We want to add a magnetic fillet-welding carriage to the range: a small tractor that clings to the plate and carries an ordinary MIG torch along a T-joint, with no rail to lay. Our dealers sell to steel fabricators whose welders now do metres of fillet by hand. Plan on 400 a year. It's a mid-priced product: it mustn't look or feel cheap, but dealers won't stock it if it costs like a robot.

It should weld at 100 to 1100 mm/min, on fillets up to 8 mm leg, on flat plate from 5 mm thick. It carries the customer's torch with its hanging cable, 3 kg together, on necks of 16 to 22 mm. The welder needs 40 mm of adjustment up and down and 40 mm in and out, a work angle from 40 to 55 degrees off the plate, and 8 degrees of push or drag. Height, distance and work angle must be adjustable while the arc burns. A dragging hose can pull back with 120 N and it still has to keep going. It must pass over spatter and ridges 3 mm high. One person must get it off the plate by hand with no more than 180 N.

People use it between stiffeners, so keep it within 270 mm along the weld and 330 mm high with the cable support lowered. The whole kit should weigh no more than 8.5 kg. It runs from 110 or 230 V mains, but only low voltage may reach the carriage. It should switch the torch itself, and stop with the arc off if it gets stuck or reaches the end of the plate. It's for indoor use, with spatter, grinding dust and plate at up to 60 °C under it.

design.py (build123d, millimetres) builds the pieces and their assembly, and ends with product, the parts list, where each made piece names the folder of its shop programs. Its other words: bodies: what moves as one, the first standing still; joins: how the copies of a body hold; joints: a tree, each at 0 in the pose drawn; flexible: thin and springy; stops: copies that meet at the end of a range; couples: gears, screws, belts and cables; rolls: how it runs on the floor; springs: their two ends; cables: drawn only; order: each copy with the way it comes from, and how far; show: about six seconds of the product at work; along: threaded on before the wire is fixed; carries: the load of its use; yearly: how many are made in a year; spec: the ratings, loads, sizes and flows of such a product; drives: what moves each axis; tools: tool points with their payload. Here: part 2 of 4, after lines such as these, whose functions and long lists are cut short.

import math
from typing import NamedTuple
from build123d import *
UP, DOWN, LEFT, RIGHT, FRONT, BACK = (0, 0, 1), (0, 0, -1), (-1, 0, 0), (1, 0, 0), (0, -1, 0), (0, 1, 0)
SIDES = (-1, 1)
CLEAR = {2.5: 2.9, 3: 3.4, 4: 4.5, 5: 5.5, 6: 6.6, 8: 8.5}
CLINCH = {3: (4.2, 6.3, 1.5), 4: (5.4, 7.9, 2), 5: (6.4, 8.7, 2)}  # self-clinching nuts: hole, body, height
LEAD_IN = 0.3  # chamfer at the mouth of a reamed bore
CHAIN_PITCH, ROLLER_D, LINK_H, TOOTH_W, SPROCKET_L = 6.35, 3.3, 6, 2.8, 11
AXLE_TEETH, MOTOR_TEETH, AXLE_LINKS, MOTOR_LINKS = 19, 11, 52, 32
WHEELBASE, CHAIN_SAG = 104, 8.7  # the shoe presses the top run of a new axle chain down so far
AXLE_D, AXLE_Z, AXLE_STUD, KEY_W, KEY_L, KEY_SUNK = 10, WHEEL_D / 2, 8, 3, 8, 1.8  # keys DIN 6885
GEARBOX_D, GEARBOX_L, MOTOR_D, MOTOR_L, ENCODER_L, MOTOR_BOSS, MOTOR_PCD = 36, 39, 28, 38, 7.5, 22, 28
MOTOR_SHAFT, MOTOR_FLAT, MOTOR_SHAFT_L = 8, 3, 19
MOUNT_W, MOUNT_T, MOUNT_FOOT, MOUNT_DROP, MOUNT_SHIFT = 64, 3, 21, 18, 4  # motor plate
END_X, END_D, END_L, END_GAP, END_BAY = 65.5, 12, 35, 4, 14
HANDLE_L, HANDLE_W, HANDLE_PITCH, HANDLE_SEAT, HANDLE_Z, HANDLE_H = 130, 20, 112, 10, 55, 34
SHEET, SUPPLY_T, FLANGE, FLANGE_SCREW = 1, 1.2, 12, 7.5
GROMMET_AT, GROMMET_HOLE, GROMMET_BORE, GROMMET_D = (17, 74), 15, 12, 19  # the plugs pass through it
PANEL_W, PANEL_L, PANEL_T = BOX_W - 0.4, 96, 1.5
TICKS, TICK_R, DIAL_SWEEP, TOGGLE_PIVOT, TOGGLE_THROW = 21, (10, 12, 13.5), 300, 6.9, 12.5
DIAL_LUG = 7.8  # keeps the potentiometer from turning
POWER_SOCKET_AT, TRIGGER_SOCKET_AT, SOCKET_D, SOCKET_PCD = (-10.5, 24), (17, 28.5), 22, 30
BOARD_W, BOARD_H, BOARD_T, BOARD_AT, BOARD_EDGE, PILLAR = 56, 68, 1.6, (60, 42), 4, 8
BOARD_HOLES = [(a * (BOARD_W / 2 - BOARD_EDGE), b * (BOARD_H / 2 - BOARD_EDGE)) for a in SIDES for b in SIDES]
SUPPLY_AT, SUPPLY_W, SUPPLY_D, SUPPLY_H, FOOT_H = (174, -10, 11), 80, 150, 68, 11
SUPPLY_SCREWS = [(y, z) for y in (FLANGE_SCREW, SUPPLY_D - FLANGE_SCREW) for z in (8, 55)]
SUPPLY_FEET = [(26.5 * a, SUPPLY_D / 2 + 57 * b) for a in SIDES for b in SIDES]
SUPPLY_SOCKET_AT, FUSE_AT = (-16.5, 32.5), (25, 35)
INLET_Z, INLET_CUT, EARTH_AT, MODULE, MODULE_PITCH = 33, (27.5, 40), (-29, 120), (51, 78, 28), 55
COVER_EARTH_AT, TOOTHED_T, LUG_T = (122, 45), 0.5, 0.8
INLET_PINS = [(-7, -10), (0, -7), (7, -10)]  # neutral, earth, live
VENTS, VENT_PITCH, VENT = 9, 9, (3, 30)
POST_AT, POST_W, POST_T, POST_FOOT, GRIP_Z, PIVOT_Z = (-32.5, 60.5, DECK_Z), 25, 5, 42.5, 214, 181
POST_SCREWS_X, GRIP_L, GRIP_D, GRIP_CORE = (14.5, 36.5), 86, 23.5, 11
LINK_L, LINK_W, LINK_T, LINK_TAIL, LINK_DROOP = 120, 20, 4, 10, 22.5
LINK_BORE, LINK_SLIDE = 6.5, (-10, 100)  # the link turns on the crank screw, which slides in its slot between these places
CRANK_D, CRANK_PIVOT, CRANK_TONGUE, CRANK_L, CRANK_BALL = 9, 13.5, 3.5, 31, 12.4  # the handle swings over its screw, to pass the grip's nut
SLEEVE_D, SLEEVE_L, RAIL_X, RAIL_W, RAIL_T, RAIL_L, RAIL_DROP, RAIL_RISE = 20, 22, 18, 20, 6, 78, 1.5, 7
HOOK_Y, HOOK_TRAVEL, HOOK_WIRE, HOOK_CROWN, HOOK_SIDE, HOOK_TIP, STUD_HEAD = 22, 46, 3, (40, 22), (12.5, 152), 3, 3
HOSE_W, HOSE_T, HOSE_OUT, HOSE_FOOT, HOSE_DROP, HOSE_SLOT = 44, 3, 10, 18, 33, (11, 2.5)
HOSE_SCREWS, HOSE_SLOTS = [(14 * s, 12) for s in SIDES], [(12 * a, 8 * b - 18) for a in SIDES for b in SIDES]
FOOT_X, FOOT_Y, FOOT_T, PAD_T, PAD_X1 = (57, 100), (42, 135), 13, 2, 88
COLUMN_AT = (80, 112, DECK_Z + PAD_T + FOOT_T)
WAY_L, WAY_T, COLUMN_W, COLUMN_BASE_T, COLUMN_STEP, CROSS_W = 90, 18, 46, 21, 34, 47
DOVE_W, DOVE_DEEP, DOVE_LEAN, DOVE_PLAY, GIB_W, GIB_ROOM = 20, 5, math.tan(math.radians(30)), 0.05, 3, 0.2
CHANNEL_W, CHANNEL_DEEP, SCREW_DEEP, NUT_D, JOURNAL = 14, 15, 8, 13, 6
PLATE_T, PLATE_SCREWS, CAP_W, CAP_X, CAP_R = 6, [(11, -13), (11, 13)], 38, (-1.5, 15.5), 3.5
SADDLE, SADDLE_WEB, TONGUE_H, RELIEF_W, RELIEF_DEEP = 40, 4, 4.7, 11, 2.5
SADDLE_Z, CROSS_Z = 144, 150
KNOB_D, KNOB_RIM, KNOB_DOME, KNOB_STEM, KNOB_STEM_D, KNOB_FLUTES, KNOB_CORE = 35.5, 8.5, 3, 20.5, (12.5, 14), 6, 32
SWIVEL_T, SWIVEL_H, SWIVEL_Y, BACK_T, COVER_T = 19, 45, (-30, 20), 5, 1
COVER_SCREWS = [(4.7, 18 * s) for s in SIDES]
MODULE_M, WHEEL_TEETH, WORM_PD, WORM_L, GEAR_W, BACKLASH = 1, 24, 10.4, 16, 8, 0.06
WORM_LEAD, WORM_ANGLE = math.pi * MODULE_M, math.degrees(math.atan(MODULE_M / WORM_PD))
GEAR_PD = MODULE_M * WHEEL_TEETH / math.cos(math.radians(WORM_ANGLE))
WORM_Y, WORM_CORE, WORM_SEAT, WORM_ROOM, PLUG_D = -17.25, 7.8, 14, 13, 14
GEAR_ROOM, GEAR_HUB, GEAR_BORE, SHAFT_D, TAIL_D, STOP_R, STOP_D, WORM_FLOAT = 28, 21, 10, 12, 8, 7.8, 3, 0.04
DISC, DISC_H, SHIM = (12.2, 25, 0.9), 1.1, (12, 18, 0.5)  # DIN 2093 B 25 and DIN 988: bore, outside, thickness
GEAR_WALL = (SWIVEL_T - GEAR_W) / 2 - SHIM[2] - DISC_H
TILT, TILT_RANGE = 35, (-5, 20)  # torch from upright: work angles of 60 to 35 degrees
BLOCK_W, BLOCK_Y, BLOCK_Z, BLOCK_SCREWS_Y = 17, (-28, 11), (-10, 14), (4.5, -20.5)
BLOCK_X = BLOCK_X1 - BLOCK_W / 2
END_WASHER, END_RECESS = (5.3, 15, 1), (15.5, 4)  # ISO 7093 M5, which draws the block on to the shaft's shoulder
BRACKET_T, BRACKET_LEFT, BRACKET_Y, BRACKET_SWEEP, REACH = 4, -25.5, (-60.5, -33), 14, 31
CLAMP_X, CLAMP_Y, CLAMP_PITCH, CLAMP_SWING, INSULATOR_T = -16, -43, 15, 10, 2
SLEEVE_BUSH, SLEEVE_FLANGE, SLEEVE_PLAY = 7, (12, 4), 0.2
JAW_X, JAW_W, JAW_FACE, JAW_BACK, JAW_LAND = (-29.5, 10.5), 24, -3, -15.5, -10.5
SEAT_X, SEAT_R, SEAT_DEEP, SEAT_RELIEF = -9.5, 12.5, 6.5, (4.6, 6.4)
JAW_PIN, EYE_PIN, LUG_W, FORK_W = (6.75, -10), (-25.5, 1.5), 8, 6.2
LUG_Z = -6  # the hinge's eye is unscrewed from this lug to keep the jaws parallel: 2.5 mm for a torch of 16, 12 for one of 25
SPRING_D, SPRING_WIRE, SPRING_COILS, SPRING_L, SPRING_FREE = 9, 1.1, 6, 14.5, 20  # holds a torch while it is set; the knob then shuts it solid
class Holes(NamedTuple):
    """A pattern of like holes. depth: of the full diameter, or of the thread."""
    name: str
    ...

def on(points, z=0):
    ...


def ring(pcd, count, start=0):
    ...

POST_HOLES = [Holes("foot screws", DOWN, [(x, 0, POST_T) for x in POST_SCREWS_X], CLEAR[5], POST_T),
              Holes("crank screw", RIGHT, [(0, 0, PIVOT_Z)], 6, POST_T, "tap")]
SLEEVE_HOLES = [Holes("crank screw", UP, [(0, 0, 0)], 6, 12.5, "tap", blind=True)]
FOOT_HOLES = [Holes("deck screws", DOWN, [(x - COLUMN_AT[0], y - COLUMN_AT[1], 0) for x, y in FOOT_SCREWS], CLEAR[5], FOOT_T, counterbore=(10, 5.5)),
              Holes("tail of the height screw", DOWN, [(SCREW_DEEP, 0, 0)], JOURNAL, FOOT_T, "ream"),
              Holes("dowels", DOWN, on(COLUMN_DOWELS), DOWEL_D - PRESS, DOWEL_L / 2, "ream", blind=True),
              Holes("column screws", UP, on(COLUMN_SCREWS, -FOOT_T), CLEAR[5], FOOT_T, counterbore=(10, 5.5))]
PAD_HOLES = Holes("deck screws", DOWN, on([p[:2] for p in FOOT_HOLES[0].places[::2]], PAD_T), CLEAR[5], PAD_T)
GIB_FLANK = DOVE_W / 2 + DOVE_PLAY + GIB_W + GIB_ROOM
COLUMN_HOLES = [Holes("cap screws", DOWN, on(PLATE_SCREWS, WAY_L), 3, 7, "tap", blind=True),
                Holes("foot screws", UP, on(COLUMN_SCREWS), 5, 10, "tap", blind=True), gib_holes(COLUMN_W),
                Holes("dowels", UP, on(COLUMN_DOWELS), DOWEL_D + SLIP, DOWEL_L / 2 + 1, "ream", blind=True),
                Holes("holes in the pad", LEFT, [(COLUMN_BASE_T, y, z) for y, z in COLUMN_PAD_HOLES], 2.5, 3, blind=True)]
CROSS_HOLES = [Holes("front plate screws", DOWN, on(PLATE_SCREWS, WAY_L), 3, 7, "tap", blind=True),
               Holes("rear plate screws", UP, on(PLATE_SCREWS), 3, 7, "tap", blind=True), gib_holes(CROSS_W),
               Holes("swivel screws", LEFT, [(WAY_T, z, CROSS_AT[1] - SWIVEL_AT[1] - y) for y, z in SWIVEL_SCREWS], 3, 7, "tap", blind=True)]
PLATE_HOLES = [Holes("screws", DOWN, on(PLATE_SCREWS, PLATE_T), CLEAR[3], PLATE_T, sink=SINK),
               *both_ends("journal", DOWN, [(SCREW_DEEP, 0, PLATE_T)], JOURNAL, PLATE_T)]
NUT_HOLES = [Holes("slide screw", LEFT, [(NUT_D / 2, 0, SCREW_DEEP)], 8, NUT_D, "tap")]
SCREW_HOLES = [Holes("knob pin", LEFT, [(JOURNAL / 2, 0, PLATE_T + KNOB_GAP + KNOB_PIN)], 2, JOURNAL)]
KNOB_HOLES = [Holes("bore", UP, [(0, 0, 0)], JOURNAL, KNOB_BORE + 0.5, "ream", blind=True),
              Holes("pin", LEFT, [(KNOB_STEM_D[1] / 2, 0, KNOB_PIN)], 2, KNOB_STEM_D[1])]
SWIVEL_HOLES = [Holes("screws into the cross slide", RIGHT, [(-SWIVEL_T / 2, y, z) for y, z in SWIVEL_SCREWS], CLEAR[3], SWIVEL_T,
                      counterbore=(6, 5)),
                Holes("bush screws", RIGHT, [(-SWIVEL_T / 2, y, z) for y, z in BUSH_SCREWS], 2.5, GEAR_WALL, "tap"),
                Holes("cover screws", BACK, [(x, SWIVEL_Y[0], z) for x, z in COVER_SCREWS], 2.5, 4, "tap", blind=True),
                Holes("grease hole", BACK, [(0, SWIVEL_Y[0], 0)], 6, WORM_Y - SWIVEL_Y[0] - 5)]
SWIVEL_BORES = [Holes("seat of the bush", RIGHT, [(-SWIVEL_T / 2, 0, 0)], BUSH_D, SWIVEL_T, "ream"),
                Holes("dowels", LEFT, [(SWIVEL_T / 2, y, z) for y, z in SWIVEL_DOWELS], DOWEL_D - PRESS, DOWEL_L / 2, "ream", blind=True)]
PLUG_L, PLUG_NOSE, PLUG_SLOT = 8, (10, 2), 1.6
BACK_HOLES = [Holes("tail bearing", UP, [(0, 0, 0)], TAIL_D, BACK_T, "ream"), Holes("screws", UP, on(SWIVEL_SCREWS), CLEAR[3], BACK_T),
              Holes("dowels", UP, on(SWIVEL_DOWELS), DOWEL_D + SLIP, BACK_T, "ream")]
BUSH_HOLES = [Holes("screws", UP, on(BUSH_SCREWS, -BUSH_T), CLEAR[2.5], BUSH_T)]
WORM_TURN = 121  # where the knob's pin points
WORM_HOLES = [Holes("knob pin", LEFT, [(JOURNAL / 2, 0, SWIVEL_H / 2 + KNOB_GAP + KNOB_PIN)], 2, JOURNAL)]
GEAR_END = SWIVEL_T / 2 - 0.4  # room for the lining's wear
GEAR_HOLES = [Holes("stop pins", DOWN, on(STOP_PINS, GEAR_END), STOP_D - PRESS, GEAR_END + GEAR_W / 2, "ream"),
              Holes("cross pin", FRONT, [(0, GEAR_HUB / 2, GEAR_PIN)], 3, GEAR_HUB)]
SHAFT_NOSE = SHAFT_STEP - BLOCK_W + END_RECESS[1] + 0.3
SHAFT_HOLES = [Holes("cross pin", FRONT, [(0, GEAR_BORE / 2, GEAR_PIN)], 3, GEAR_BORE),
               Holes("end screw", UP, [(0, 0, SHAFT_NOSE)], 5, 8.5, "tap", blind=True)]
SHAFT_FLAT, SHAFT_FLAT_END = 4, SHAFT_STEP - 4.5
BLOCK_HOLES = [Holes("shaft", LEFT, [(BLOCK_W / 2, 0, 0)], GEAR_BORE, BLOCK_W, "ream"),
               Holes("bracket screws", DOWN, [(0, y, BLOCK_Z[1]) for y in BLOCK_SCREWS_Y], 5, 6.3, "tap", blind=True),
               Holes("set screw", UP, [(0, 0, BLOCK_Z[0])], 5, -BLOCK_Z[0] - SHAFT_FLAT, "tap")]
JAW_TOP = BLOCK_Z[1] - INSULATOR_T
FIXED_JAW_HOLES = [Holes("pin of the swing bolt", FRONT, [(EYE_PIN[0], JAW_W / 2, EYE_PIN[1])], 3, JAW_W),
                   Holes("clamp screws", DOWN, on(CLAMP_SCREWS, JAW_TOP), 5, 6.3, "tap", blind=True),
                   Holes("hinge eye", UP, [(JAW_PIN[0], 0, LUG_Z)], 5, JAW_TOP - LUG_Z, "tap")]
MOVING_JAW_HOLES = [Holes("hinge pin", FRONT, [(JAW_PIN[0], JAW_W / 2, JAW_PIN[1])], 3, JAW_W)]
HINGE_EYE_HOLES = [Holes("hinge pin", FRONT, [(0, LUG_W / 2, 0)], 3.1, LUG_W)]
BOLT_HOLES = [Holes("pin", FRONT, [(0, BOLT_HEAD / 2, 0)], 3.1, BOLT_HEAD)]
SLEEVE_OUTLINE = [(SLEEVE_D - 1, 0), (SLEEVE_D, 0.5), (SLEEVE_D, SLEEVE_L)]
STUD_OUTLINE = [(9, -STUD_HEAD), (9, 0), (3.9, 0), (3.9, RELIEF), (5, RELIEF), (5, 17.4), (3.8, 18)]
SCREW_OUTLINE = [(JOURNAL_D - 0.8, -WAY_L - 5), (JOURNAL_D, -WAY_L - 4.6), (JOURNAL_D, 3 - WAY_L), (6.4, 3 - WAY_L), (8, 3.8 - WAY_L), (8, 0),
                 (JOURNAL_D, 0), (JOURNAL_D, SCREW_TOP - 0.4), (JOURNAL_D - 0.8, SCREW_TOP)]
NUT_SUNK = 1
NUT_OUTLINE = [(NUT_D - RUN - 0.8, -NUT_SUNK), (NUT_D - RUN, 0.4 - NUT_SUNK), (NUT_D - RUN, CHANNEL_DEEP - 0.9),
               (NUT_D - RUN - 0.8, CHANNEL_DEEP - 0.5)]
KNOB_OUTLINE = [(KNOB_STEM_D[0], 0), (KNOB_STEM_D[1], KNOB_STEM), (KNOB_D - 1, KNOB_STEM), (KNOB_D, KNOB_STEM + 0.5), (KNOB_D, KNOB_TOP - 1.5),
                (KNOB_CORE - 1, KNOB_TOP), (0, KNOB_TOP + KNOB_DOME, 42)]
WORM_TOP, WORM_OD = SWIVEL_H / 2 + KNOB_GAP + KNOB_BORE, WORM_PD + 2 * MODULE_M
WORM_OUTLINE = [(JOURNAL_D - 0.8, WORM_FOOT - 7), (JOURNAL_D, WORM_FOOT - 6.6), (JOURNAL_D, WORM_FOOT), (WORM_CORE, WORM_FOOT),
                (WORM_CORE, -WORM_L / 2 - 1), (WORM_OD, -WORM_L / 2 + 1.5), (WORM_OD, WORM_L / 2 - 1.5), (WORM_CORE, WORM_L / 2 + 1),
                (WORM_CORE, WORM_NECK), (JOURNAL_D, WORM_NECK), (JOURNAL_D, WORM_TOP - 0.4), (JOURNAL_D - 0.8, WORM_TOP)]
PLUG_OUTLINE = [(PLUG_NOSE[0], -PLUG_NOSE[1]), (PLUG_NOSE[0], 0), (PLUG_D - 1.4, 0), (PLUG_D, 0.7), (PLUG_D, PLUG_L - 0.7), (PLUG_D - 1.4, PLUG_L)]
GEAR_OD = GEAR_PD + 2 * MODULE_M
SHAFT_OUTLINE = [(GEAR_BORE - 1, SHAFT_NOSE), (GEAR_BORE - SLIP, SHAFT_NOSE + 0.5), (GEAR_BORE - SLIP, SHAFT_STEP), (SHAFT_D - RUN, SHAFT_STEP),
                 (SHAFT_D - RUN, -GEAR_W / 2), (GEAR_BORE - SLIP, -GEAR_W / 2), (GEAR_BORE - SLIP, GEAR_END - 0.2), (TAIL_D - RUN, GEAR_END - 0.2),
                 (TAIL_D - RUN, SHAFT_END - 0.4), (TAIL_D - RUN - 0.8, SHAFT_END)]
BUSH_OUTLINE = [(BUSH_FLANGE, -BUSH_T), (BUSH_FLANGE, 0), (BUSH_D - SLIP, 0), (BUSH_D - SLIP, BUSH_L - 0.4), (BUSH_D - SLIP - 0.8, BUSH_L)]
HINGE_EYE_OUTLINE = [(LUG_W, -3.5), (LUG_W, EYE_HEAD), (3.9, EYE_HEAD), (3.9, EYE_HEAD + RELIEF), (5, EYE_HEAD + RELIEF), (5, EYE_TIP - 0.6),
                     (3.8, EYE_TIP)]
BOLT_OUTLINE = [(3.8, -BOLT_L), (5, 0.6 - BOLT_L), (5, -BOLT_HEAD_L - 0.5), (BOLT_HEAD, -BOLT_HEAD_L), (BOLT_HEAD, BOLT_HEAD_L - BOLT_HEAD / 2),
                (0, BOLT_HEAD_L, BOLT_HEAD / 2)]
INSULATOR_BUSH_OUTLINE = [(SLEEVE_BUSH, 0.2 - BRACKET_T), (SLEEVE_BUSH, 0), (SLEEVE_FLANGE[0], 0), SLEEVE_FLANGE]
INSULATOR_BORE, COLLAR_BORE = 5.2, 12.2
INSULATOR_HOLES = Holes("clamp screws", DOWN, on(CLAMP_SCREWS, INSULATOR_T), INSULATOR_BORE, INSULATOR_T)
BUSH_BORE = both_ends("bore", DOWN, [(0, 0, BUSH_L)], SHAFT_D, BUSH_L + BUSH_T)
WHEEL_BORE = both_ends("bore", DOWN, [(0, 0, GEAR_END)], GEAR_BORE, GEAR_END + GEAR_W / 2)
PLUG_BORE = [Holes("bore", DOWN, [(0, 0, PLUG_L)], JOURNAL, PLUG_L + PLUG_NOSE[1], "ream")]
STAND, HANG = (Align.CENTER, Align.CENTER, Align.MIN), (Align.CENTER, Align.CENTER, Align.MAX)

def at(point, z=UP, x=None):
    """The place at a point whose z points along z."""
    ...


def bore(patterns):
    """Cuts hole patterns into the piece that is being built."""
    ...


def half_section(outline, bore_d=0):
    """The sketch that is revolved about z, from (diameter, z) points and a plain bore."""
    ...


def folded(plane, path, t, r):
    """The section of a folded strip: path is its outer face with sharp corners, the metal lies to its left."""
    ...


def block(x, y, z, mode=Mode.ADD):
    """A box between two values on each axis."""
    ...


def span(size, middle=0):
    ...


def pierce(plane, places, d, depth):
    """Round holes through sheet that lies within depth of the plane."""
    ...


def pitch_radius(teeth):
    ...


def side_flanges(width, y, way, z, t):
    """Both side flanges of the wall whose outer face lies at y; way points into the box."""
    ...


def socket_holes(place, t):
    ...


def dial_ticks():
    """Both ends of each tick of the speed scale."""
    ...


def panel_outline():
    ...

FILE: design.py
def make_panel():
    with BuildPart() as panel:
        extrude(panel_outline(), amount=PANEL_T)
        with BuildSketch(Plane.XY.offset(PANEL_T)):
            for inner, outer in dial_ticks():
                SlotCenterPoint((Vector(inner) + Vector(outer)) / 2, outer, 0.15)
        extrude(amount=-0.3, mode=Mode.SUBTRACT)
    return panel.part


def make_control_board():
    with BuildPart() as board:
        with BuildSketch():
            Rectangle(BOARD_W, BOARD_H)
            with Locations(*BOARD_HOLES):
                Circle(1.6, mode=Mode.SUBTRACT)
        extrude(amount=BOARD_T)
    return board.part


MODULE_SCREWS = [(0, SUPPLY_D / 2 + s * MODULE_PITCH / 2) for s in SIDES]
SUPPLY_HANDLE_SCREWS = [(0, SUPPLY_D / 2 + s * HANDLE_PITCH / 2) for s in SIDES]


def make_supply_base():
    width, top = SUPPLY_W - 2 * SUPPLY_T, SUPPLY_H - SUPPLY_T - 0.5
    with BuildPart() as base:
        extrude(folded(Plane.YZ, [(0, top), (0, 0), (SUPPLY_D, 0), (SUPPLY_D, top)], SUPPLY_T, SUPPLY_T), amount=width / 2 - 2 * SUPPLY_T, both=True)
        side_flanges(width, 0, 1, (3, top - 1), SUPPLY_T)
        side_flanges(width, SUPPLY_D, -1, (3, top - 1), SUPPLY_T)
        block(span(width), (4, SUPPLY_D - 4), (0, SUPPLY_T))
        socket_holes(SUPPLY_SOCKET_AT, SUPPLY_T)
        pierce(Plane.XZ, [FUSE_AT], 12.3, SUPPLY_T)
        block(span(INLET_CUT[0]), (SUPPLY_D - SUPPLY_T, SUPPLY_D), span(INLET_CUT[1], INLET_Z), Mode.SUBTRACT)  # IEC 60320 C14 inlet
        pierce(Plane.XY, SUPPLY_FEET, CLINCH[4][0], SUPPLY_T)
        pierce(Plane.XY, MODULE_SCREWS, CLEAR[3], SUPPLY_T)
        pierce(Plane.XY, [EARTH_AT], CLEAR[4], SUPPLY_T)
        pierce(Plane.YZ, SUPPLY_SCREWS, CLINCH[3][0], SUPPLY_W)
    return base.part


def make_supply_cover():
    path = [(SUPPLY_W / 2, 0), (SUPPLY_W / 2, SUPPLY_H), (-SUPPLY_W / 2, SUPPLY_H), (-SUPPLY_W / 2, 0)]
    with BuildPart() as cover:
        extrude(folded(Plane.XZ, path, SUPPLY_T, SUPPLY_T), amount=SUPPLY_D, dir=BACK)
        with BuildSketch(Plane.YZ):
            with Locations((SUPPLY_D / 2, SUPPLY_H / 2 - 2)), GridLocations(VENT_PITCH, 0, VENTS, 1):
                SlotOverall(VENT[1], VENT[0], rotation=90)
        extrude(amount=SUPPLY_W, both=True, mode=Mode.SUBTRACT)
        pierce(Plane.YZ, SUPPLY_SCREWS, CLEAR[3], SUPPLY_W)
        pierce(Plane.YZ.offset(SUPPLY_W / 2), [COVER_EARTH_AT], CLEAR[4], SUPPLY_T)
        pierce(Plane.XY.offset(SUPPLY_H), SUPPLY_HANDLE_SCREWS, CLINCH[5][0], SUPPLY_T)
    return cover.part


# ---------------------------------------------------------------- carry post and cable arm

def make_post():
    with BuildPart() as post:
        extrude(folded(Plane.XZ, [(0, GRIP_Z), (0, 0), (POST_FOOT, 0)], POST_T, POST_T), amount=POST_W / 2, both=True)
        fillet(post.edges().filter_by(Axis.Z).group_by(Axis.X)[-1], 5)
        with Locations(at((0, 0, GRIP_Z), RIGHT)):
            Cylinder(POST_W / 2, POST_T, align=STAND)
        pierce(Plane.YZ, [(0, GRIP_Z)], CLEAR[8], POST_T)
        bore(POST_HOLES)
    return post.part


def make_hose_bracket():
    with BuildPart() as bracket:
        extrude(folded(Plane.YZ, [(HOSE_FOOT, HOSE_T), (-HOSE_OUT, HOSE_T), (-HOSE_OUT, -HOSE_DROP)], HOSE_T, HOSE_T), amount=HOSE_W / 2, both=True)
        fillet(bracket.edges().filter_by(Axis.Y).group_by(Axis.Z)[0], 5)
        fillet(bracket.edges().filter_by(Axis.Z).group_by(Axis.Y)[-1], 5)
        pierce(Plane.XY, HOSE_SCREWS, CLEAR[4], HOSE_T)
        with BuildSketch(Plane.XZ):  # for the band clips
            with Locations(*HOSE_SLOTS):
                SlotOverall(*HOSE_SLOT)
        extrude(amount=2 * HOSE_OUT, mode=Mode.SUBTRACT)
    return bracket.part


def make_cable_link():
    with BuildPart() as link:
        with BuildSketch():
            with Locations(((LINK_L - LINK_TAIL) / 2, 0)):
                SlotCenterToCenter(LINK_L + LINK_TAIL, LINK_W)
            with Locations((sum(LINK_SLIDE) / 2, 0)):
                SlotOverall(LINK_SLIDE[1] - LINK_SLIDE[0] + 6, LINK_BORE, mode=Mode.SUBTRACT)
            with Locations((LINK_L, 0)):
                Circle(LINK_BORE / 2, mode=Mode.SUBTRACT)
        extrude(amount=LINK_T)
    return link.part


def make_arm_sleeve():
    with BuildPart() as sleeve:
        revolve(half_section(SLEEVE_OUTLINE), Axis.Z)
        bore(SLEEVE_HOLES)
    return sleeve.part


def make_hook_rail():
    seat = math.sqrt((SLEEVE_D / 2) ** 2 - RAIL_DROP ** 2)
    with BuildPart() as rail:
        with BuildSketch() as outline:
            with Locations((0, -8)):
                Rectangle(RAIL_W, RAIL_L + 8, align=(Align.CENTER, Align.MIN))
            fillet(outline.vertices().group_by(Axis.Y)[-1], 9)
            fillet(outline.vertices().group_by(Axis.Y)[0], 4)
            with Locations((SLEEVE_L - RAIL_X, seat)):  # corner that the sleeve is welded into
                Rectangle(RAIL_W, SLEEVE_D, align=Align.MAX, mode=Mode.SUBTRACT)
            with Locations((0, HOOK_Y + HOOK_TRAVEL / 2)):
                SlotOverall(HOOK_TRAVEL + 5, CLEAR[5], rotation=90, mode=Mode.SUBTRACT)
        extrude(amount=RAIL_T)
    return rail.part


def make_hook_stud():
    with BuildPart() as stud:
        revolve(half_section(STUD_OUTLINE), Axis.Z)
    return stud.part


def hook_path():
    """The wire's middle line from tip to tip, with its crown at the origin."""
    with BuildLine(Plane.XZ) as half:
        crown = JernArc((0, 0), (1, 0), HOOK_CROWN[0], -HOOK_CROWN[1])
        side = JernArc(crown @ 1, crown % 1, HOOK_SIDE[0], -HOOK_SIDE[1])
        Line(side @ 1, side @ 1 + (side % 1) * HOOK_TIP)
    return Wire([*half.edges(), *[e.mirror(Plane.YZ) for e in half.edges()]])


def make_cable_hook():
    path = hook_path()
    with BuildPart() as hook:
        with BuildSketch(Plane(path @ 0, z_dir=path % 0)):
            Circle(HOOK_WIRE / 2)
        sweep(path=path)
    return hook.part


# ---------------------------------------------------------------- slides

def make_foot_pad():
    with BuildPart() as pad:
        with BuildSketch():
            with Locations(((FOOT_X[0] + PAD_X1) / 2 - COLUMN_AT[0], sum(FOOT_Y) / 2 - COLUMN_AT[1])):
                RectangleRounded(PAD_X1 - FOOT_X[0], FOOT_Y[1] - FOOT_Y[0], 2)
            with Locations(Pos(3, 0) * Pos(FOOT_HOLES[0].places[1])):
                SlotCenterToCenter(6, CLEAR[5], mode=Mode.SUBTRACT)
        extrude(amount=PAD_T)
        bore([PAD_HOLES])
    return pad.part


def make_column_foot():
    with BuildPart() as foot:
        with BuildSketch():
            with Locations((sum(FOOT_X) / 2 - COLUMN_AT[0], sum(FOOT_Y) / 2 - COLUMN_AT[1])):
                RectangleRounded(FOOT_X[1] - FOOT_X[0], FOOT_Y[1] - FOOT_Y[0], 2)
        extrude(amount=-FOOT_T)
        bore(FOOT_HOLES)
    return foot.part


FIXED_FLANK = -DOVE_W / 2 - DOVE_PLAY


def way_section():
    """The dovetail groove with the screw's channel; x is the depth, the gib lies at +y."""
    lean = DOVE_DEEP * DOVE_LEAN
    with BuildSketch() as way:
        Polygon((0, FIXED_FLANK), (DOVE_DEEP, FIXED_FLANK - lean), (DOVE_DEEP, GIB_FLANK + lean), (0, GIB_FLANK), align=None)
        Rectangle(CHANNEL_DEEP, CHANNEL_W, align=(Align.MIN, Align.CENTER))
    return way.sketch


def cap_outline(play=0.0, beyond=0):
    """The cap; with play its seat, which runs out beyond the open side."""
    with BuildSketch() as outline:
        with Locations((CAP_X[0] - beyond, 0)):
            Rectangle(CAP_X[1] - CAP_X[0] + play + beyond, CAP_W + 2 * play, align=(Align.MIN, Align.CENTER))
        fillet(outline.vertices().group_by(Axis.X)[-1], CAP_R)
    return outline.sketch


STEP_R, CAP_PLAY, COLUMN_EDGE = 3, 0.1, 0.8


def make_column():
    with BuildPart() as column:
        block((0, COLUMN_BASE_T), span(COLUMN_W), (0, WAY_L + PLATE_T))
        with BuildSketch(Plane.XZ):
            with Locations((WAY_T, COLUMN_STEP)):
                RectangleRounded(WAY_T, WAY_L, STEP_R, align=Align.MIN)
        extrude(amount=COLUMN_W, both=True, mode=Mode.SUBTRACT)
        ends = column.edges().filter_by(Axis.Y).group_by(Axis.Z)
        chamfer([ends[k].sort_by(Axis.X)[-1] for k in (0, 1, -1)], COLUMN_EDGE)  # foot, step and top of the back
        extrude(way_section(), amount=WAY_L + PLATE_T, dir=UP, mode=Mode.SUBTRACT)
        extrude(Pos(0, 0, WAY_L) * cap_outline(CAP_PLAY), amount=PLATE_T, dir=UP, mode=Mode.SUBTRACT)
        bore(COLUMN_HOLES)
    return column.part


def make_column_cap():
    with BuildPart() as cap:
        extrude(cap_outline(), amount=PLATE_T)
        bore(PLATE_HOLES)
    return cap.part


def make_cross_slide():
    with BuildPart() as slide:
        block((0, WAY_T), span(CROSS_W), (0, WAY_L))
        extrude(way_section(), amount=WAY_L, dir=UP, mode=Mode.SUBTRACT)
        bore(CROSS_HOLES)
    return slide.part


def make_end_plate():
    with BuildPart() as plate:
        with BuildSketch():
            RectangleRounded(WAY_T, CROSS_W, 1, align=(Align.MIN, Align.CENTER))
        extrude(amount=PLATE_T)
        bore(PLATE_HOLES)
    return plate.part


def tongue_section(plane):
    """A saddle's dovetail, relieved for the screw; x is the depth into the way."""
    root, tip = DOVE_W / 2 - DOVE_PLAY * DOVE_LEAN, DOVE_W / 2 + TONGUE_H * DOVE_LEAN
    with BuildSketch(plane) as tongue:
        Polygon((-DOVE_PLAY, -root), (TONGUE_H, -tip), (TONGUE_H, tip), (-DOVE_PLAY, root), align=None)
        with Locations((TONGUE_H - RELIEF_DEEP, 0)):
            Rectangle(TONGUE_H, RELIEF_W, align=(Align.MIN, Align.CENTER), mode=Mode.SUBTRACT)
    return tongue.sketch


SADDLE_WAYS = [Plane((SADDLE_WEB / 2, 0, 0), x_dir=RIGHT, z_dir=UP), Plane((-SADDLE_WEB / 2, 0, CROSS_Z - SADDLE_Z), x_dir=LEFT, z_dir=FRONT)]


def make_saddle():
    with BuildPart() as saddle:
        Box(SADDLE_WEB - 2 * DOVE_PLAY, SADDLE, SADDLE)
        for way in SADDLE_WAYS:
            extrude(tongue_section(way), amount=SADDLE / 2, both=True)
            with Locations(way.location * at((-NUT_SUNK, 0, 0), RIGHT)):  # seat of the nut
                Cylinder(NUT_D / 2, NUT_SUNK + TONGUE_H, align=STAND, mode=Mode.SUBTRACT)
    return saddle.part


GIB_SECTION = [(x, DOVE_W / 2 + DOVE_PLAY + y + x * DOVE_LEAN) for x, y in ((0.2, 0), (DOVE_DEEP - 0.2, 0), (DOVE_DEEP - 0.2, GIB_W), (0.2, GIB_W))]
GIB_ENDS = (0.2, WAY_L - 0.2)


def make_gib():
    with BuildPart() as gib:
        with BuildSketch(Plane.XY.offset(GIB_ENDS[0])):
            Polygon(*GIB_SECTION, align=None)
        extrude(amount=GIB_ENDS[1] - GIB_ENDS[0])
    return gib.part


def make_slide_screw():  # M8 x 1.25
    with BuildPart() as screw:
        revolve(half_section(SCREW_OUTLINE), Axis.Z)
        bore(SCREW_HOLES)
    return screw.part


def make_slide_nut():
    with BuildPart() as nut:
        revolve(half_section(NUT_OUTLINE), Axis.Z)
        bore(NUT_HOLES)
    return nut.part


def knob_flutes():
    with BuildSketch(Plane.XY.offset(KNOB_STEM)) as flutes:
        with PolarLocations(KNOB_CORE / 2 + 5, KNOB_FLUTES, start_angle=30):
            RectangleRounded(10, 9.5, 2.2)
    return flutes.sketch


def make_slide_knob():
    with BuildPart() as knob:
        revolve(half_section(KNOB_OUTLINE), Axis.Z)
        extrude(knob_flutes(), amount=KNOB_RIM, mode=Mode.SUBTRACT)
        bore(KNOB_HOLES)
    return knob.part


# ---------------------------------------------------------------- worm swivel

PLUG_THREAD, WORM_MOUTH = PLUG_L + 2, [(0, WORM_Y, -SWIVEL_H / 2)]
WORM_BORES = [Holes("worm journal", UP, WORM_MOUTH, JOURNAL, SWIVEL_H, "ream", counterbore=(WORM_ROOM, SWIVEL_H / 2 + WORM_SEAT)),
              Holes("worm plug", UP, WORM_MOUTH, PLUG_D, PLUG_THREAD, "tap", fine=1)]


def make_swivel_housing():
    with BuildPart() as housing:
        block(span(SWIVEL_T), SWIVEL_Y, span(SWIVEL_H))
        with Locations(at((SWIVEL_T / 2, 0, 0), RIGHT)):
            Cylinder(GEAR_ROOM / 2, SWIVEL_T - GEAR_WALL, align=HANG, mode=Mode.SUBTRACT)
        bore(WORM_BORES + SWIVEL_BORES + SWIVEL_HOLES)
    return housing.part


def stop_slots():
    """The arcs in which the wheel's two stop pins run."""
    margin = math.degrees(0.1 / STOP_R)
    with BuildSketch(Plane.XY.offset(BACK_T)) as slots:
        for start in (TILT_RANGE[0] + margin, TILT_RANGE[0] + margin + 180):
            SlotArc(CenterArc((0, 0), STOP_R, start, TILT_RANGE[1] - TILT_RANGE[0] - 2 * margin, mode=Mode.PRIVATE), STOP_D + 0.2)
    return slots.sketch


def make_swivel_plate():
    with BuildPart() as plate:
        with BuildSketch():
            with Locations((sum(SWIVEL_Y) / 2 + 1, 0)):
                RectangleRounded(SWIVEL_Y[1] - SWIVEL_Y[0] - 2, SWIVEL_H, 2)
        extrude(amount=BACK_T)
        extrude(stop_slots(), amount=BACK_T, dir=DOWN, mode=Mode.SUBTRACT)
        bore(BACK_HOLES)
    return plate.part


def make_swivel_cover():
    with BuildPart() as cover:
        with BuildSketch():
            RectangleRounded(SWIVEL_T, SWIVEL_H, 1)
            with Locations(*COVER_SCREWS):
                Circle(CLEAR[2.5] / 2, mode=Mode.SUBTRACT)
        extrude(amount=COVER_T)
    return cover.part


def make_flange_bush():
    with BuildPart() as bush:
        revolve(half_section(BUSH_OUTLINE), Axis.Z)
        bore(BUSH_BORE + BUSH_HOLES)
    return bush.part


WORM_ROOT = WORM_PD - 2.4 * MODULE_M
WORM_GAP = WORM_LEAD / 2 - (WORM_PD - WORM_ROOT) * math.tan(math.radians(20))  # width of the groove's floor
WORM_GROOVE_Z = WORM_LEAD * (0.5 + (WORM_TURN - 90) / 360 - 1)  # a groove crosses +x here
GEAR_PHASE = 180 / WHEEL_TEETH  # a gap faces the worm


def make_worm():
    rise = (WORM_OD - WORM_ROOT) / 2 + 0.2
    flare = WORM_GAP / 2 + rise * math.tan(math.radians(20))
    with BuildPart() as groove:
        with BuildSketch(Plane.XZ):
            Polygon((WORM_ROOT / 2, -WORM_GAP / 2), (WORM_ROOT / 2 + rise, -flare), (WORM_ROOT / 2 + rise, flare), (WORM_ROOT / 2, WORM_GAP / 2),
                    align=None)
        sweep(path=Edge.make_helix(WORM_LEAD, WORM_LEAD, WORM_PD / 2), is_frenet=True)
    with BuildPart() as worm:
        revolve(half_section(WORM_OUTLINE), Axis.Z)
        for turn in range(-4, 4):
            with Locations((0, 0, WORM_GROOVE_Z + turn * WORM_LEAD)):
                add(groove.part, mode=Mode.SUBTRACT)
        bore(WORM_HOLES)
    return worm.part


def make_worm_plug():
    with BuildPart() as plug:
        revolve(half_section(PLUG_OUTLINE), Axis.Z)
        bore(PLUG_BORE)
        block(span(PLUG_SLOT), span(PLUG_D), (-PLUG_NOSE[1], -0.5), Mode.SUBTRACT)
    return plug.part


def gear_outline():
    """Involute teeth of 20 degrees, with a tooth on +x."""
    base, root = GEAR_PD / 2 * math.cos(math.radians(20)), GEAR_PD / 2 - 1.25 * MODULE_M
    involute = lambda r: math.sqrt(max(r / base, 1) ** 2 - 1) - math.acos(min(base / r, 1))
    half = lambda r: math.pi / 2 / WHEEL_TEETH - BACKLASH / GEAR_PD + involute(GEAR_PD / 2) - involute(r)
    point = lambda k, side, r: Vector(r, 0).rotate(Axis.Z, 360 * k / WHEEL_TEETH + side * math.degrees(half(r)))
    radii = (root, GEAR_PD / 2, GEAR_OD / 2)
    with BuildSketch() as outline:
        with BuildLine():
            for k in range(WHEEL_TEETH):
                ThreePointArc(*[point(k, -1, r) for r in radii])
                Line(point(k, -1, radii[2]), point(k, 1, radii[2]))
                ThreePointArc(*[point(k, 1, r) for r in radii[::-1]])
                Line(point(k, 1, root), point(k + 1, -1, root))
        make_face()
    return outline.sketch

def make_worm_wheel():
    twist = math.degrees(GEAR_W * math.tan(math.radians(WORM_ANGLE)) / (GEAR_PD / 2))
    start = (Pos(0, 0, -GEAR_W / 2) * Rot(0, 0, GEAR_PHASE - twist / 2) * gear_outline()).face()
    with BuildPart() as wheel:
        add(Solid.extrude_linear_with_rotation(start, (0, 0, 0), (0, 0, GEAR_W), twist))
        with Locations((0, 0, GEAR_W / 2)):
            Cylinder(GEAR_HUB / 2, GEAR_END - GEAR_W / 2, align=STAND)
        bore(WHEEL_BORE + GEAR_HOLES)
    return wheel.part


def make_swivel_shaft():
    with BuildPart() as shaft:
        revolve(half_section(SHAFT_OUTLINE), Axis.Z)
        with Locations(Rot(0, 0, TILT)):  # flat for the block's set screw
            block((SHAFT_FLAT, SHAFT_D), span(SHAFT_D), (SHAFT_NOSE, SHAFT_FLAT_END), Mode.SUBTRACT)
        bore(SHAFT_HOLES)
    return shaft.part


# ---------------------------------------------------------------- torch holder

def make_swivel_block():
    with BuildPart() as holder:
        with BuildSketch(Plane.YZ) as side:
            with Locations((BLOCK_Y[0], BLOCK_Z[0])):
                Rectangle(BLOCK_Y[1] - BLOCK_Y[0], BLOCK_Z[1] - BLOCK_Z[0], align=Align.MIN)
            chamfer(side.vertices().group_by(Axis.Y)[0], 2.5)
        extrude(amount=BLOCK_W / 2, both=True)
        bore(BLOCK_HOLES)
        with Locations(at((-BLOCK_W / 2, 0, 0), RIGHT)):
            Cylinder(END_RECESS[0] / 2, END_RECESS[1], align=STAND, mode=Mode.SUBTRACT)
    return holder.part


def make_torch_bracket():
    left, right = span(BLOCK_W, BLOCK_X)
    top = BLOCK_Y[1] - (right - left) / 2
    with BuildPart() as bracket:
        with BuildSketch() as outline:
            Polygon((BRACKET_LEFT, BRACKET_Y[0]), (right, BRACKET_Y[0]), (right, top), (left, top), (left, BRACKET_Y[1]),
                    (BRACKET_LEFT, BRACKET_Y[1]), align=None)
            for corner, radius in (((left, BRACKET_Y[1]), BRACKET_SWEEP), ((right, BRACKET_Y[0]), 7), ((BRACKET_LEFT, BRACKET_Y[0]), 4),
                                   ((BRACKET_LEFT, BRACKET_Y[1]), 3)):
                fillet(outline.vertices().sort_by_distance(corner)[0], radius)
            with Locations((BLOCK_X, top)):
                Circle((right - left) / 2)
            with Locations((BLOCK_X, (sum(BLOCK_SCREWS_Y) - REACH) / 2)):
                SlotOverall(BLOCK_SCREWS_Y[0] - BLOCK_SCREWS_Y[1] + REACH + 5, 5.6, rotation=90, mode=Mode.SUBTRACT)
            with Locations((CLAMP_X, CLAMP_Y)):
                Circle(SLEEVE_BUSH / 2 + SLEEVE_PLAY, mode=Mode.SUBTRACT)
            swing = CLAMP_SWING - math.degrees(SLEEVE_PLAY / CLAMP_PITCH)  # arc for the running angle
            SlotArc(CenterArc((CLAMP_X, CLAMP_Y), CLAMP_PITCH, -swing, 2 * swing, mode=Mode.PRIVATE), SLEEVE_BUSH + 2 * SLEEVE_PLAY,
                    mode=Mode.SUBTRACT)
        extrude(amount=BRACKET_T)
    return bracket.part


def make_insulating_plate():
    with BuildPart() as plate:
        with BuildSketch():
            with Locations((sum(JAW_X) / 2, 0)):
                RectangleRounded(JAW_X[1] - JAW_X[0], JAW_W, 1)
        extrude(amount=INSULATOR_T)
        bore([INSULATOR_HOLES])
    return plate.part


def make_insulating_bush():
    with BuildPart() as bush:
        revolve(half_section(INSULATOR_BUSH_OUTLINE, INSULATOR_BORE), Axis.Z)
    return bush.part


def seat_relief(way):
    """The groove in the torch's seat, which makes it bear on two lines; the jaw lies toward way."""
    return Holes("relief of the seat", FRONT, [(SEAT_X, JAW_W / 2, JAW_FACE + way * SEAT_RELIEF[0])], SEAT_RELIEF[1], JAW_W)


def fork(end, way, width):
    """A slot through a jaw, from its round end at x out toward way."""
    with BuildSketch() as slot:
        with Locations((end + way * 10, 0)):
            SlotOverall(20, width)
    return slot.sketch


FORK_END, LUG_R, HINGE_FORK_END = EYE_PIN[0] + 4.6, JAW_X[1] - JAW_PIN[0], JAW_PIN[0] - 8.5


def fixed_jaw_side():
    with BuildSketch(Plane.XZ) as side:
        with Locations((JAW_X[0], JAW_FACE)):
            Rectangle(JAW_X[1] - JAW_X[0], JAW_TOP - JAW_FACE, align=Align.MIN)
        with Locations((JAW_PIN[0], LUG_Z)):
            Rectangle(2 * LUG_R, JAW_FACE - LUG_Z, align=(Align.CENTER, Align.MIN))
        with Locations((SEAT_X, JAW_FACE + SEAT_DEEP - SEAT_R)):
            Circle(SEAT_R, mode=Mode.SUBTRACT)
    return side.sketch


def make_fixed_jaw():
    with BuildPart() as jaw:
        extrude(fixed_jaw_side(), amount=JAW_W / 2, both=True)
        for s in SIDES:
            block(JAW_X, (s * LUG_W / 2, s * JAW_W), (JAW_BACK, JAW_FACE), Mode.SUBTRACT)
        extrude(fork(FORK_END, -1, FORK_W), amount=JAW_W, both=True, mode=Mode.SUBTRACT)
        bore([seat_relief(1), *FIXED_JAW_HOLES])
    return jaw.part


def moving_jaw_side():
    with BuildSketch(Plane.XZ) as side:
        Polygon((JAW_X[0], JAW_FACE), (JAW_X[0], JAW_LAND), (-20, JAW_LAND), (-13, JAW_BACK), (JAW_X[1], JAW_BACK), (JAW_X[1], JAW_FACE - 4),
                (JAW_PIN[0], JAW_FACE), align=None)
        for corner, radius in (((JAW_X[0], JAW_LAND), 3.5), ((-20, JAW_LAND), 6), ((-13, JAW_BACK), 6), ((JAW_X[1], JAW_BACK), 2)):
            fillet(side.vertices().sort_by_distance(corner)[0], radius)
        with Locations((SEAT_X, JAW_FACE - SEAT_DEEP + SEAT_R)):
            Circle(SEAT_R, mode=Mode.SUBTRACT)
    return side.sketch


def make_moving_jaw():
    with BuildPart() as jaw:
        extrude(moving_jaw_side(), amount=JAW_W / 2, both=True)
        extrude(fork(FORK_END, -1, FORK_W), amount=JAW_W, both=True, mode=Mode.SUBTRACT)
        extrude(fork(HINGE_FORK_END, 1, LUG_W + 0.2), amount=JAW_W, both=True, mode=Mode.SUBTRACT)
        bore([seat_relief(-1), *MOVING_JAW_HOLES])
    return jaw.part


def make_hinge_eye():
    with BuildPart() as eye:
        revolve(half_section(HINGE_EYE_OUTLINE), Axis.Z)
        bore(HINGE_EYE_HOLES)
    return eye.part


def make_swing_bolt():
    with BuildPart() as bolt:
        revolve(half_section(BOLT_OUTLINE), Axis.Z)
        bore(BOLT_HOLES)
    return bolt.part


def make_clamp_spring():
    with BuildPart() as spring:
        revolve(half_section([(SPRING_D, 0), (SPRING_D, SPRING_L)], SPRING_D - 2 * SPRING_WIRE), Axis.Z)
    return spring.part


# ---------------------------------------------------------------- bought parts

def screw(form, d, length):
    """Socket cap (ISO 4762), button (ISO 7380), countersunk (ISO 10642), pan (ISO 7045) or set screw (ISO 4026)."""
    key = {2.5: 2, 3: 2.5, 4: 3, 5: 4}[d]
    wide, high = {"cap": (1.5 * d + 1, d), "button": (1.9 * d, 0.55 * d), "pan": ({2.5: 5, 3: 5.6, 4: 8}[min(d, 4)], 0.8 * d),
                  "countersunk": (2.24 * d, 0), "set": (d, 0)}[form]
    head = {"cap": [(d, 0), (wide, 0), (wide, 0.9 * high), (0.9 * wide, high)],
            "button": [(d, 0), (wide, 0), (wide, 0.15 * high), (0.42 * wide, high, 0.6 * wide)],
            "pan": [(d, 0), (wide, 0), (wide, 0.45 * high), (0.57 * wide, high, 0.4 * wide)],
            "countersunk": [(d, -0.62 * d), (wide, 0)], "set": [(d, 0)]}[form]
    with BuildPart() as part:
        revolve(half_section([(0.76 * d, -length), (d, 0.12 * d - length), *head]), Axis.Z)
        with BuildSketch(Plane.XY.offset(high)):
            if form == "pan":
                Rectangle(0.55 * wide, 0.2 * d)
                Rectangle(0.2 * d, 0.55 * wide)
            else:
                RegularPolygon({"cap": key, "set": d / 2}.get(form, 0.8 * key) / 2, 6, major_radius=False)
        extrude(amount=-0.45 * d, mode=Mode.SUBTRACT)
    return part.part


def nut(d, flats, high, dome=0):
    """A hexagon nut; with dome, the whole height of a DIN 1587 cap nut."""
    edge = 0.09 * flats
    with BuildPart() as part:
        with BuildSketch():
            RegularPolygon(flats / 2, 6, major_radius=False)
        extrude(amount=high)
        revolve(half_section([(0.98 * flats, 0), (1.2 * flats, min(edge * 0.7, high / 3)), (1.2 * flats, high - min(edge * 0.7, high / 3)),
                              (0.98 * flats, high)]), Axis.Z, mode=Mode.INTERSECT)
        if dome:
            r = 0.475 * flats
            revolve(half_section([(2 * r, high), (2 * r, dome - r), (0, dome, r)]), Axis.Z)
        Cylinder(d / 2, 1.2 * d if dome else high, align=STAND, mode=Mode.SUBTRACT)
    return part.part


def turned(outline, bore_d=0):
    with BuildPart() as part:
        revolve(half_section(outline, bore_d), Axis.Z)
    return part.part


def washer(bore_d, outside, thick):
    return turned([(outside, 0), (outside, thick)], bore_d)


def spring_washer(d, outside, thick):
    with BuildPart() as part:
        add(washer(d + 0.1, outside, thick))
        block((0, outside), span(0.4), (0, thick), Mode.SUBTRACT)
    return part.part


def clinch_nut(d):
    hole, body, high = CLINCH[d]
    return turned([(hole, -0.9), (hole, 0), (body, 0), (body, high)], d)


def spring_pin(d, length):
    """ISO 8752, about its middle."""
    with BuildPart() as part:
        revolve(half_section([(0.85 * d, -length / 2), (d, 0.2 * d - length / 2), (d, length / 2 - 0.2 * d), (0.85 * d, length / 2)], 0.6 * d),
                Axis.Z)
        block((0, d), span(0.12 * d), span(length), Mode.SUBTRACT)
    return part.part


def dowel(d, length):
    return turned([(d - 0.5, 0), (d, 0.25), (d, length - 0.25), (d - 0.5, length)])


def parallel_key():
    with BuildPart() as part:
        with BuildSketch(Plane.YZ.offset(AXLE_D / 2 - KEY_SUNK)):
            SlotOverall(KEY_L, KEY_W, rotation=90)
        extrude(amount=KEY_W)
    return part.part


def wing_screw(d, length, reach, high, boss):
    with BuildPart() as part:
        revolve(half_section([(0.76 * d, -length), (d, 0.12 * d - length), (d, 0), (9, 0), (8.5, boss), (6, boss + 1.5)]), Axis.Z)
        with BuildSketch(Plane.XZ) as wings:
            Polygon((3, boss - 3), (reach, high - 6), (reach - 3, high), (2, boss + 1), (-2, boss + 1), (3 - reach, high), (-reach, high - 6),
                    (-3, boss - 3), align=None)
            fillet(wings.vertices().filter_by(lambda v: abs(v.X) > 5), 1.5)
        extrude(amount=1.3, both=True)
    return part.part


def crank_screw():
    """Its head ends in a tongue with the handle's rivet, along y."""
    with BuildPart() as part:
        revolve(half_section([(4.6, -12), (6, -11.3), (6, 0), (CRANK_D, 0), (CRANK_D, CRANK_PIVOT + 3), (CRANK_D - 3, CRANK_PIVOT + CRANK_D / 2)]), Axis.Z)
        for s in SIDES:
            block(span(CRANK_D), (s * CRANK_TONGUE / 2, s * CRANK_D), (CRANK_PIVOT - 6, CRANK_L), Mode.SUBTRACT)
        with Locations(at((0, 0, CRANK_PIVOT), BACK)):
            Cylinder(1.5, CRANK_D - 0.6)
    return part.part


def crank_handle():
    """From its fork's rivet along z to the ball."""
    with BuildPart() as part:
        Sphere(CRANK_D / 2 + 0.3)
        Cylinder(CRANK_D / 2 - 0.4, CRANK_L, align=STAND)
        with Locations((0, 0, CRANK_L)):
            Sphere(CRANK_BALL / 2)
        block(span(CRANK_L), span(CRANK_TONGUE + 0.1), (-CRANK_D, 6.5), Mode.SUBTRACT)
        pierce(Plane.XZ, [(0, 0)], 3.06, CRANK_D)
    return part.part


def disc_spring():
    """As fitted: its outer edge stands on z = 0."""
    inner, outer, thick = DISC[0] / 2, DISC[1] / 2, DISC[2]
    with BuildPart() as part:
        with BuildSketch(Plane.XZ):
            Polygon((outer, 0), (outer, thick), (inner, DISC_H), (inner, DISC_H - thick), align=None)
        revolve(axis=Axis.Z)
    return part.part


def flanged_ring(outside, width, flange, lip, bore_d):
    """The outer ring of a flanged bearing, whose flange ends at z = 0."""
    return turned([(outside, -width), (outside, -lip), (flange, -lip), (flange, 0)], bore_d)


def end_switch():
    return turned([(END_D - 1, 0), (END_D, 0.5), (END_D, END_L - 0.5), (END_D - 1, END_L)])


def lobed_knob(d=26.5, hub_d=12.5, hub_h=9, head_h=10.5, lobes=10):
    with BuildPart() as part:
        revolve(half_section([(hub_d, 0), (hub_d + 1, hub_h), (d - 2, hub_h), (d, hub_h + 1), (d, hub_h + head_h - 2), (d - 4, hub_h + head_h, 2)],
                             5), Axis.Z)
        with Locations((0, 0, hub_h)), PolarLocations(0.56 * d, lobes):
            Cylinder(0.135 * d, head_h, align=STAND, mode=Mode.SUBTRACT)
        with Locations((0, 0, hub_h + head_h)):
            Cylinder(5, 5, align=HANG, mode=Mode.SUBTRACT)
    return part.part


def grip():
    with BuildPart() as part:
        revolve(half_section([(17, 2), (18, 2.5), (GRIP_D, 0.75 * GRIP_L, 700), (GRIP_D, GRIP_L), (GRIP_D - 4, GRIP_L + 2, 2)], GRIP_CORE), Axis.Z)
        with Locations((0, 0, GRIP_L - 20)):
            Cylinder(7, 22, align=STAND, mode=Mode.SUBTRACT)
    return part.part


def grip_stud():
    return turned([(6.4, -15.5), (8, -14.7), (8, 0), (GRIP_CORE, 0), (GRIP_CORE, GRIP_L - 20), (13, GRIP_L - 20), (13, GRIP_L - 16)])


def pull_handle(high=HANDLE_H):
    with BuildPart() as part:
        with BuildSketch(Plane.YZ) as loop:
            Rectangle(HANDLE_L, high, align=(Align.CENTER, Align.MIN))
            fillet(loop.vertices().group_by(Axis.Y)[-1], 15)
            RectangleRounded(HANDLE_L - 38, 2 * (high - 11), 7, mode=Mode.SUBTRACT)
        extrude(amount=HANDLE_W, both=True)
        with BuildSketch(Plane.XZ) as taper:
            Polygon((-HANDLE_W / 2, 0), (HANDLE_W / 2, 0), (HANDLE_W / 2 - 1.3, high), (1.3 - HANDLE_W / 2, high), align=None)
        extrude(amount=HANDLE_L, both=True, mode=Mode.INTERSECT)
        flanks = [f for f in part.faces() if abs(f.normal_at().X) > 0.99]
        fillet([e for f in flanks for e in f.edges() if e.center().Z > 0.1], 1.8)
        for s in SIDES:
            block(span(12), (s * (HANDLE_PITCH / 2 - 5.5), s * HANDLE_L), (HANDLE_SEAT + 5, high), Mode.SUBTRACT)
            with Locations((0, s * HANDLE_PITCH / 2, HANDLE_SEAT)):
                Cylinder(5, high, align=STAND, mode=Mode.SUBTRACT)
        pierce(Plane.XY, [(0, s * HANDLE_PITCH / 2) for s in SIDES], CLEAR[5], high)
    return part.part


def gear_motor():
    tail = GEARBOX_L + MOTOR_L
    with BuildPart() as part:
        revolve(half_section([(MOTOR_D - 2, -tail - ENCODER_L), (MOTOR_D, 1 - tail - ENCODER_L), (MOTOR_D, -tail - 0.5), (MOTOR_D - 1, -tail),
                              (MOTOR_D, 0.5 - tail), (MOTOR_D, -GEARBOX_L), (GEARBOX_D, -GEARBOX_L), (GEARBOX_D, 0), (MOTOR_BOSS, 0),
                              (MOTOR_BOSS, 2.5)]), Axis.Z)
        pierce(Plane.XY, [(0, 0)], MOTOR_SHAFT + 0.06, 10)
        pierce(Plane.XY, ring(MOTOR_PCD, 4, 45), 3, 7)
    return part.part


def motor_shaft():
    with BuildPart() as part:
        revolve(half_section([(MOTOR_SHAFT, -10), (MOTOR_SHAFT, MOTOR_SHAFT_L - LEAD_IN), (MOTOR_SHAFT - 2 * LEAD_IN, MOTOR_SHAFT_L)]), Axis.Z)
        block((MOTOR_FLAT, MOTOR_SHAFT), span(MOTOR_SHAFT), (MOUNT_T, MOTOR_SHAFT_L), Mode.SUBTRACT)
    return part.part


def sprocket(teeth, bore_d, hub_d, length, cross, flat=0):
    """Teeth about z = 0 with a gap on +x, the hub toward +z; cross: the hole in the hub as (diameter, how far past the axis, z);
    flat: of a D bore, from the axis."""
    r, half = pitch_radius(teeth), TOOTH_W / 2
    with BuildPart() as part:
        revolve(half_section([(2 * r, -half), (2 * r + 3.2, 0.7 - half), (2 * r + 3.2, half - 0.7), (2 * r, half), (hub_d, half),
                              (hub_d, length - half)], bore_d), Axis.Z)
        with BuildSketch():
            with PolarLocations(r, teeth):
                Circle(ROLLER_D / 2 + 0.03)
                Polygon((-0.7, -1.5), (2.5, -3), (2.5, 3), (-0.7, 1.5), align=None)
        extrude(amount=half, both=True, mode=Mode.SUBTRACT)
        if flat:
            block((flat, bore_d / 2), span(bore_d), (-half, length - half))
        with Locations(at((-cross[1], 0, cross[2]), RIGHT)):
            Cylinder(cross[0] / 2, hub_d, align=STAND, mode=Mode.SUBTRACT)
    return part.part


def chain_pins(links, *wheels):
    """The pins of a chain that runs anticlockwise from the right axle round wheels, and the angle of a pin that sits on the last of them.
    A wheel is its middle and its pitch radius, which is negative where the chain's back runs on it."""
    wheels = [(Vector(middle), r) for middle, r in (((WHEELBASE / 2, AXLE_Z), pitch_radius(AXLE_TEETH)), *wheels)]
    spoke = lambda wheel, angle: wheel[0] + Vector(wheel[1], 0).rotate(Axis.Z, angle)
    pairs = list(zip(wheels, wheels[1:] + wheels[:1]))
    exits = [math.degrees(math.atan2((b - a).Y, (b - a).X) - math.acos((r1 - r2) / (b - a).length)) for (a, r1), (b, r2) in pairs]
    entries = exits[-1:] + exits[:-1]
    steps = [2 * math.degrees(math.asin(CHAIN_PITCH / 2 / r)) for _, r in wheels]
    wraps = [(out - into) / step % abs(360 / step) for into, out, step in zip(entries, exits, steps)]
    runs = [(spoke(a, out), spoke(b, out)) for (a, b), out in zip(pairs, exits)]
    pitch = sum((b - a).length for a, b in runs) / (links - sum(wraps))
    pins, s = [], (90 - entries[0]) / steps[0] % 1
    for wheel, into, step, wrap, (a, b) in zip(wheels, entries, steps, wraps, runs):
        run = (b - a).length / pitch
        while s < wrap + run:
            if s < wrap:
                seated = into + s * step
            pins.append(spoke(wheel, seated) if s < wrap else a + (b - a) * ((s - wrap) / run))
            s += 1
        s -= wrap + run
    return pins, 90 + (seated - 90 + step / 2) % step - step / 2


def chain(pins):
    links = [Location((p + q) / 2, (0, 0, math.degrees(math.atan2((q - p).Y, (q - p).X)))) for p, q in zip(pins, pins[1:] + pins[:1])]
    with BuildPart() as part:
        for places, z, thick in ((links[::2], 1.55, 0.8), (links[::2], -2.35, 0.8), (links[1::2], 2.45, 0.75), (links[1::2], -3.2, 0.75)):
            with BuildSketch(Plane.XY.offset(z)):
                with Locations(*places):
                    SlotCenterToCenter(CHAIN_PITCH, LINK_H)
            extrude(amount=thick)
        with Locations(*pins):
            add(turned([(2.3, -3.9), (2.3, -1.55), (ROLLER_D, -1.55), (ROLLER_D, 1.55), (2.3, 1.55), (2.3, 3.9)]))
    return part.part


def grommet():
    return turned([(GROMMET_D - 1, -2), (GROMMET_D, 0), (GROMMET_HOLE, 0), (GROMMET_HOLE, SHEET), (GROMMET_D, SHEET), (GROMMET_D - 1, SHEET + 2)],
                  GROMMET_BORE)


def cable_clip():
    with BuildPart() as part:
        with BuildSketch(Plane.XZ):
            with Locations((9, 5)):
                Circle(5)
            with Locations((-5, 0)):
                Rectangle(14, 2, align=Align.MIN)
            with Locations((9, 5)):
                Circle(4, mode=Mode.SUBTRACT)
        extrude(amount=5, both=True)
        pierce(Plane.XY, [(0, 0)], 4.3, 3)
    return part.part


def flange_socket():
    with BuildPart() as part:
        revolve(half_section([(SOCKET_D - 3, -14), (SOCKET_D, -12), (SOCKET_D, 0), (36, 0), (36, 1.5), (SOCKET_D, 1.5), (SOCKET_D, 12)]), Axis.Z)
        with Locations((0, 0, 2)):
            Cylinder(9, 10, align=STAND, mode=Mode.SUBTRACT)
        with Locations(*on(ring(9, 3, 90), -3.5)):
            Cylinder(1.2, 27)
        pierce(Plane.XY, ring(SOCKET_PCD, 3, 90), CLEAR[2.5], 3)
    return part.part


def cap_ring():
    with BuildPart() as part:
        revolve(half_section([(35, 1.5), (35, 2.5), (34, 3)], SOCKET_D + 0.2), Axis.Z)
        pierce(Plane.XY, ring(SOCKET_PCD, 3, 90), CLEAR[2.5], 4)
    return part.part


def dust_cap(bore_d, wide, z, tab, strap):
    """A rubber cap from z[0] to z[1] with its pull tab and its folded strap."""
    with BuildPart() as part:
        revolve(half_section([(wide, z[0]), (wide, z[1] - 1), (wide - 2, z[1]), (wide - 5, z[1]), (wide - 6, z[1] - 0.6)]), Axis.Z)
        with BuildSketch(Plane.XY.offset(z[1] - 3.5)):
            with Locations((0, tab / 2)):
                SlotOverall(tab, 7, rotation=90)
        extrude(amount=2)
        extrude(folded(Plane.YZ, [(0, z[1] - 1.5), (-strap, z[1] - 1.5), (-strap, z[0] + 0.2), (0, z[0] + 0.2)], 1.4, 2), amount=3.8, both=True)
        Cylinder(bore_d / 2, z[1] - 2, align=STAND, mode=Mode.SUBTRACT)
    return part.part


def trigger_socket():
    with BuildPart() as part:
        revolve(half_section([(16, -8.5), (16, -3.5), (19, -3.5), (19, -SHEET), (16, -SHEET), (16, 10.5)]), Axis.Z)
        Cylinder(6.6, 11, align=STAND, mode=Mode.SUBTRACT)
        with Locations(*on(ring(7.6, 2), -2.5)):
            Cylinder(1, 21)
    return part.part


def toggle_body():
    with BuildPart() as part:
        Box(7.9, 13.2, 9.7, align=HANG)
        Cylinder(3, 9, align=STAND)
        with Locations(*[(0, y, -9.7) for y in (-4.7, 0, 4.7)]):
            Box(2, 0.8, 4.2, align=HANG)
        with Locations((0, 0, TOGGLE_PIVOT - 2.2)):
            Cylinder(2.2, 9, align=STAND, mode=Mode.SUBTRACT)
    return part.part


def toggle_lever():
    return turned([(0, TOGGLE_PIVOT - 2.16), (4.32, TOGGLE_PIVOT, 2.16), (2.4, TOGGLE_PIVOT + 1.8, 2.16), (3.6, 17.5), (0, 19.3, 1.8)])


def potentiometer():
    with BuildPart() as part:
        revolve(half_section([(15, -8.5), (16.5, -7.7), (16.5, 0), (7, 0), (7, 7)]), Axis.Z)
        block(span(14), (-12.5, 0), (-3.3, -1.9))
        block(span(1.2, -DIAL_LUG), span(2.8), (-1, PANEL_T))
        with Locations(*[(x, -14, -2.6) for x in (-5, 0, 5)]):
            Box(2.2, 7, 0.5)
        Cylinder(3.03, 7, align=STAND, mode=Mode.SUBTRACT)
    return part.part


def d_shaft(z):
    with BuildPart() as part:
        add(turned([(6, z[0]), (6, z[1])]))
        block(span(6), (1.5, 3), (9, z[1]), Mode.SUBTRACT)
    return part.part


def dial_knob():
    with BuildPart() as part:
        revolve(half_section([(19, 6), (19, 7.5), (15, 9), (14, 21), (11.5, 21), (11.5, 20.5)]), Axis.Z)
        with Locations((0, 0, 9.5)), PolarLocations(7.6, 18):
            Cylinder(0.8, 12, align=STAND, mode=Mode.SUBTRACT)
        Cylinder(4, 7.5, align=STAND, mode=Mode.SUBTRACT)
        add(d_shaft((0, 17)), mode=Mode.SUBTRACT)
    return part.part


def mains_inlet():
    with BuildPart() as part:
        with BuildSketch():
            RectangleRounded(31, 44, 2)
        extrude(amount=3)
        Box(INLET_CUT[0] - 0.2, INLET_CUT[1] - 0.2, 22, align=HANG)
        with BuildSketch(Plane.XZ):
            Polygon((-INLET_CUT[0] / 2 - 0.5, -SUPPLY_T), (-INLET_CUT[0] / 2 + 0.2, -6), (INLET_CUT[0] / 2 - 0.2, -6), (INLET_CUT[0] / 2 + 0.5, -SUPPLY_T),
                    align=None)
        extrude(amount=4, both=True)
        block(span(24), (-17, -1), (-13, 3), Mode.SUBTRACT)
        block(span(20), (5, 17), (3, 5.5))
        with Locations(*on(INLET_PINS, -13)):
            Box(2, 4, 13, align=STAND)
        with Locations(*on(INLET_PINS, -22)):
            Box(0.8, 4.8, 7, align=HANG)
    return part.part


def power_module():
    with BuildPart() as part:
        Box(*MODULE, align=STAND)
        block(span(MODULE[0]), (MODULE[1] / 2 - 14, MODULE[1] / 2), (8, MODULE[2]), Mode.SUBTRACT)
        with Locations((0, MODULE[1] / 2 - 6, 8)), GridLocations(7.62, 0, 5, 1):
            Box(6.5, 9, 8, align=STAND)
        with Locations((0, -7, MODULE[2])), GridLocations(10, 9, 4, 6):
            Cylinder(2.5, 2, mode=Mode.SUBTRACT)
        pierce(Plane.XY, [(0, s * MODULE_PITCH / 2) for s in SIDES], 3, 4)
    return part.part


def earth_lug():
    with BuildPart() as part:
        add(washer(4.3, 8, LUG_T))
        block((3, 14), span(4), (0, LUG_T))
        block((8, 14), span(4), (0, 3.5))
    return part.part
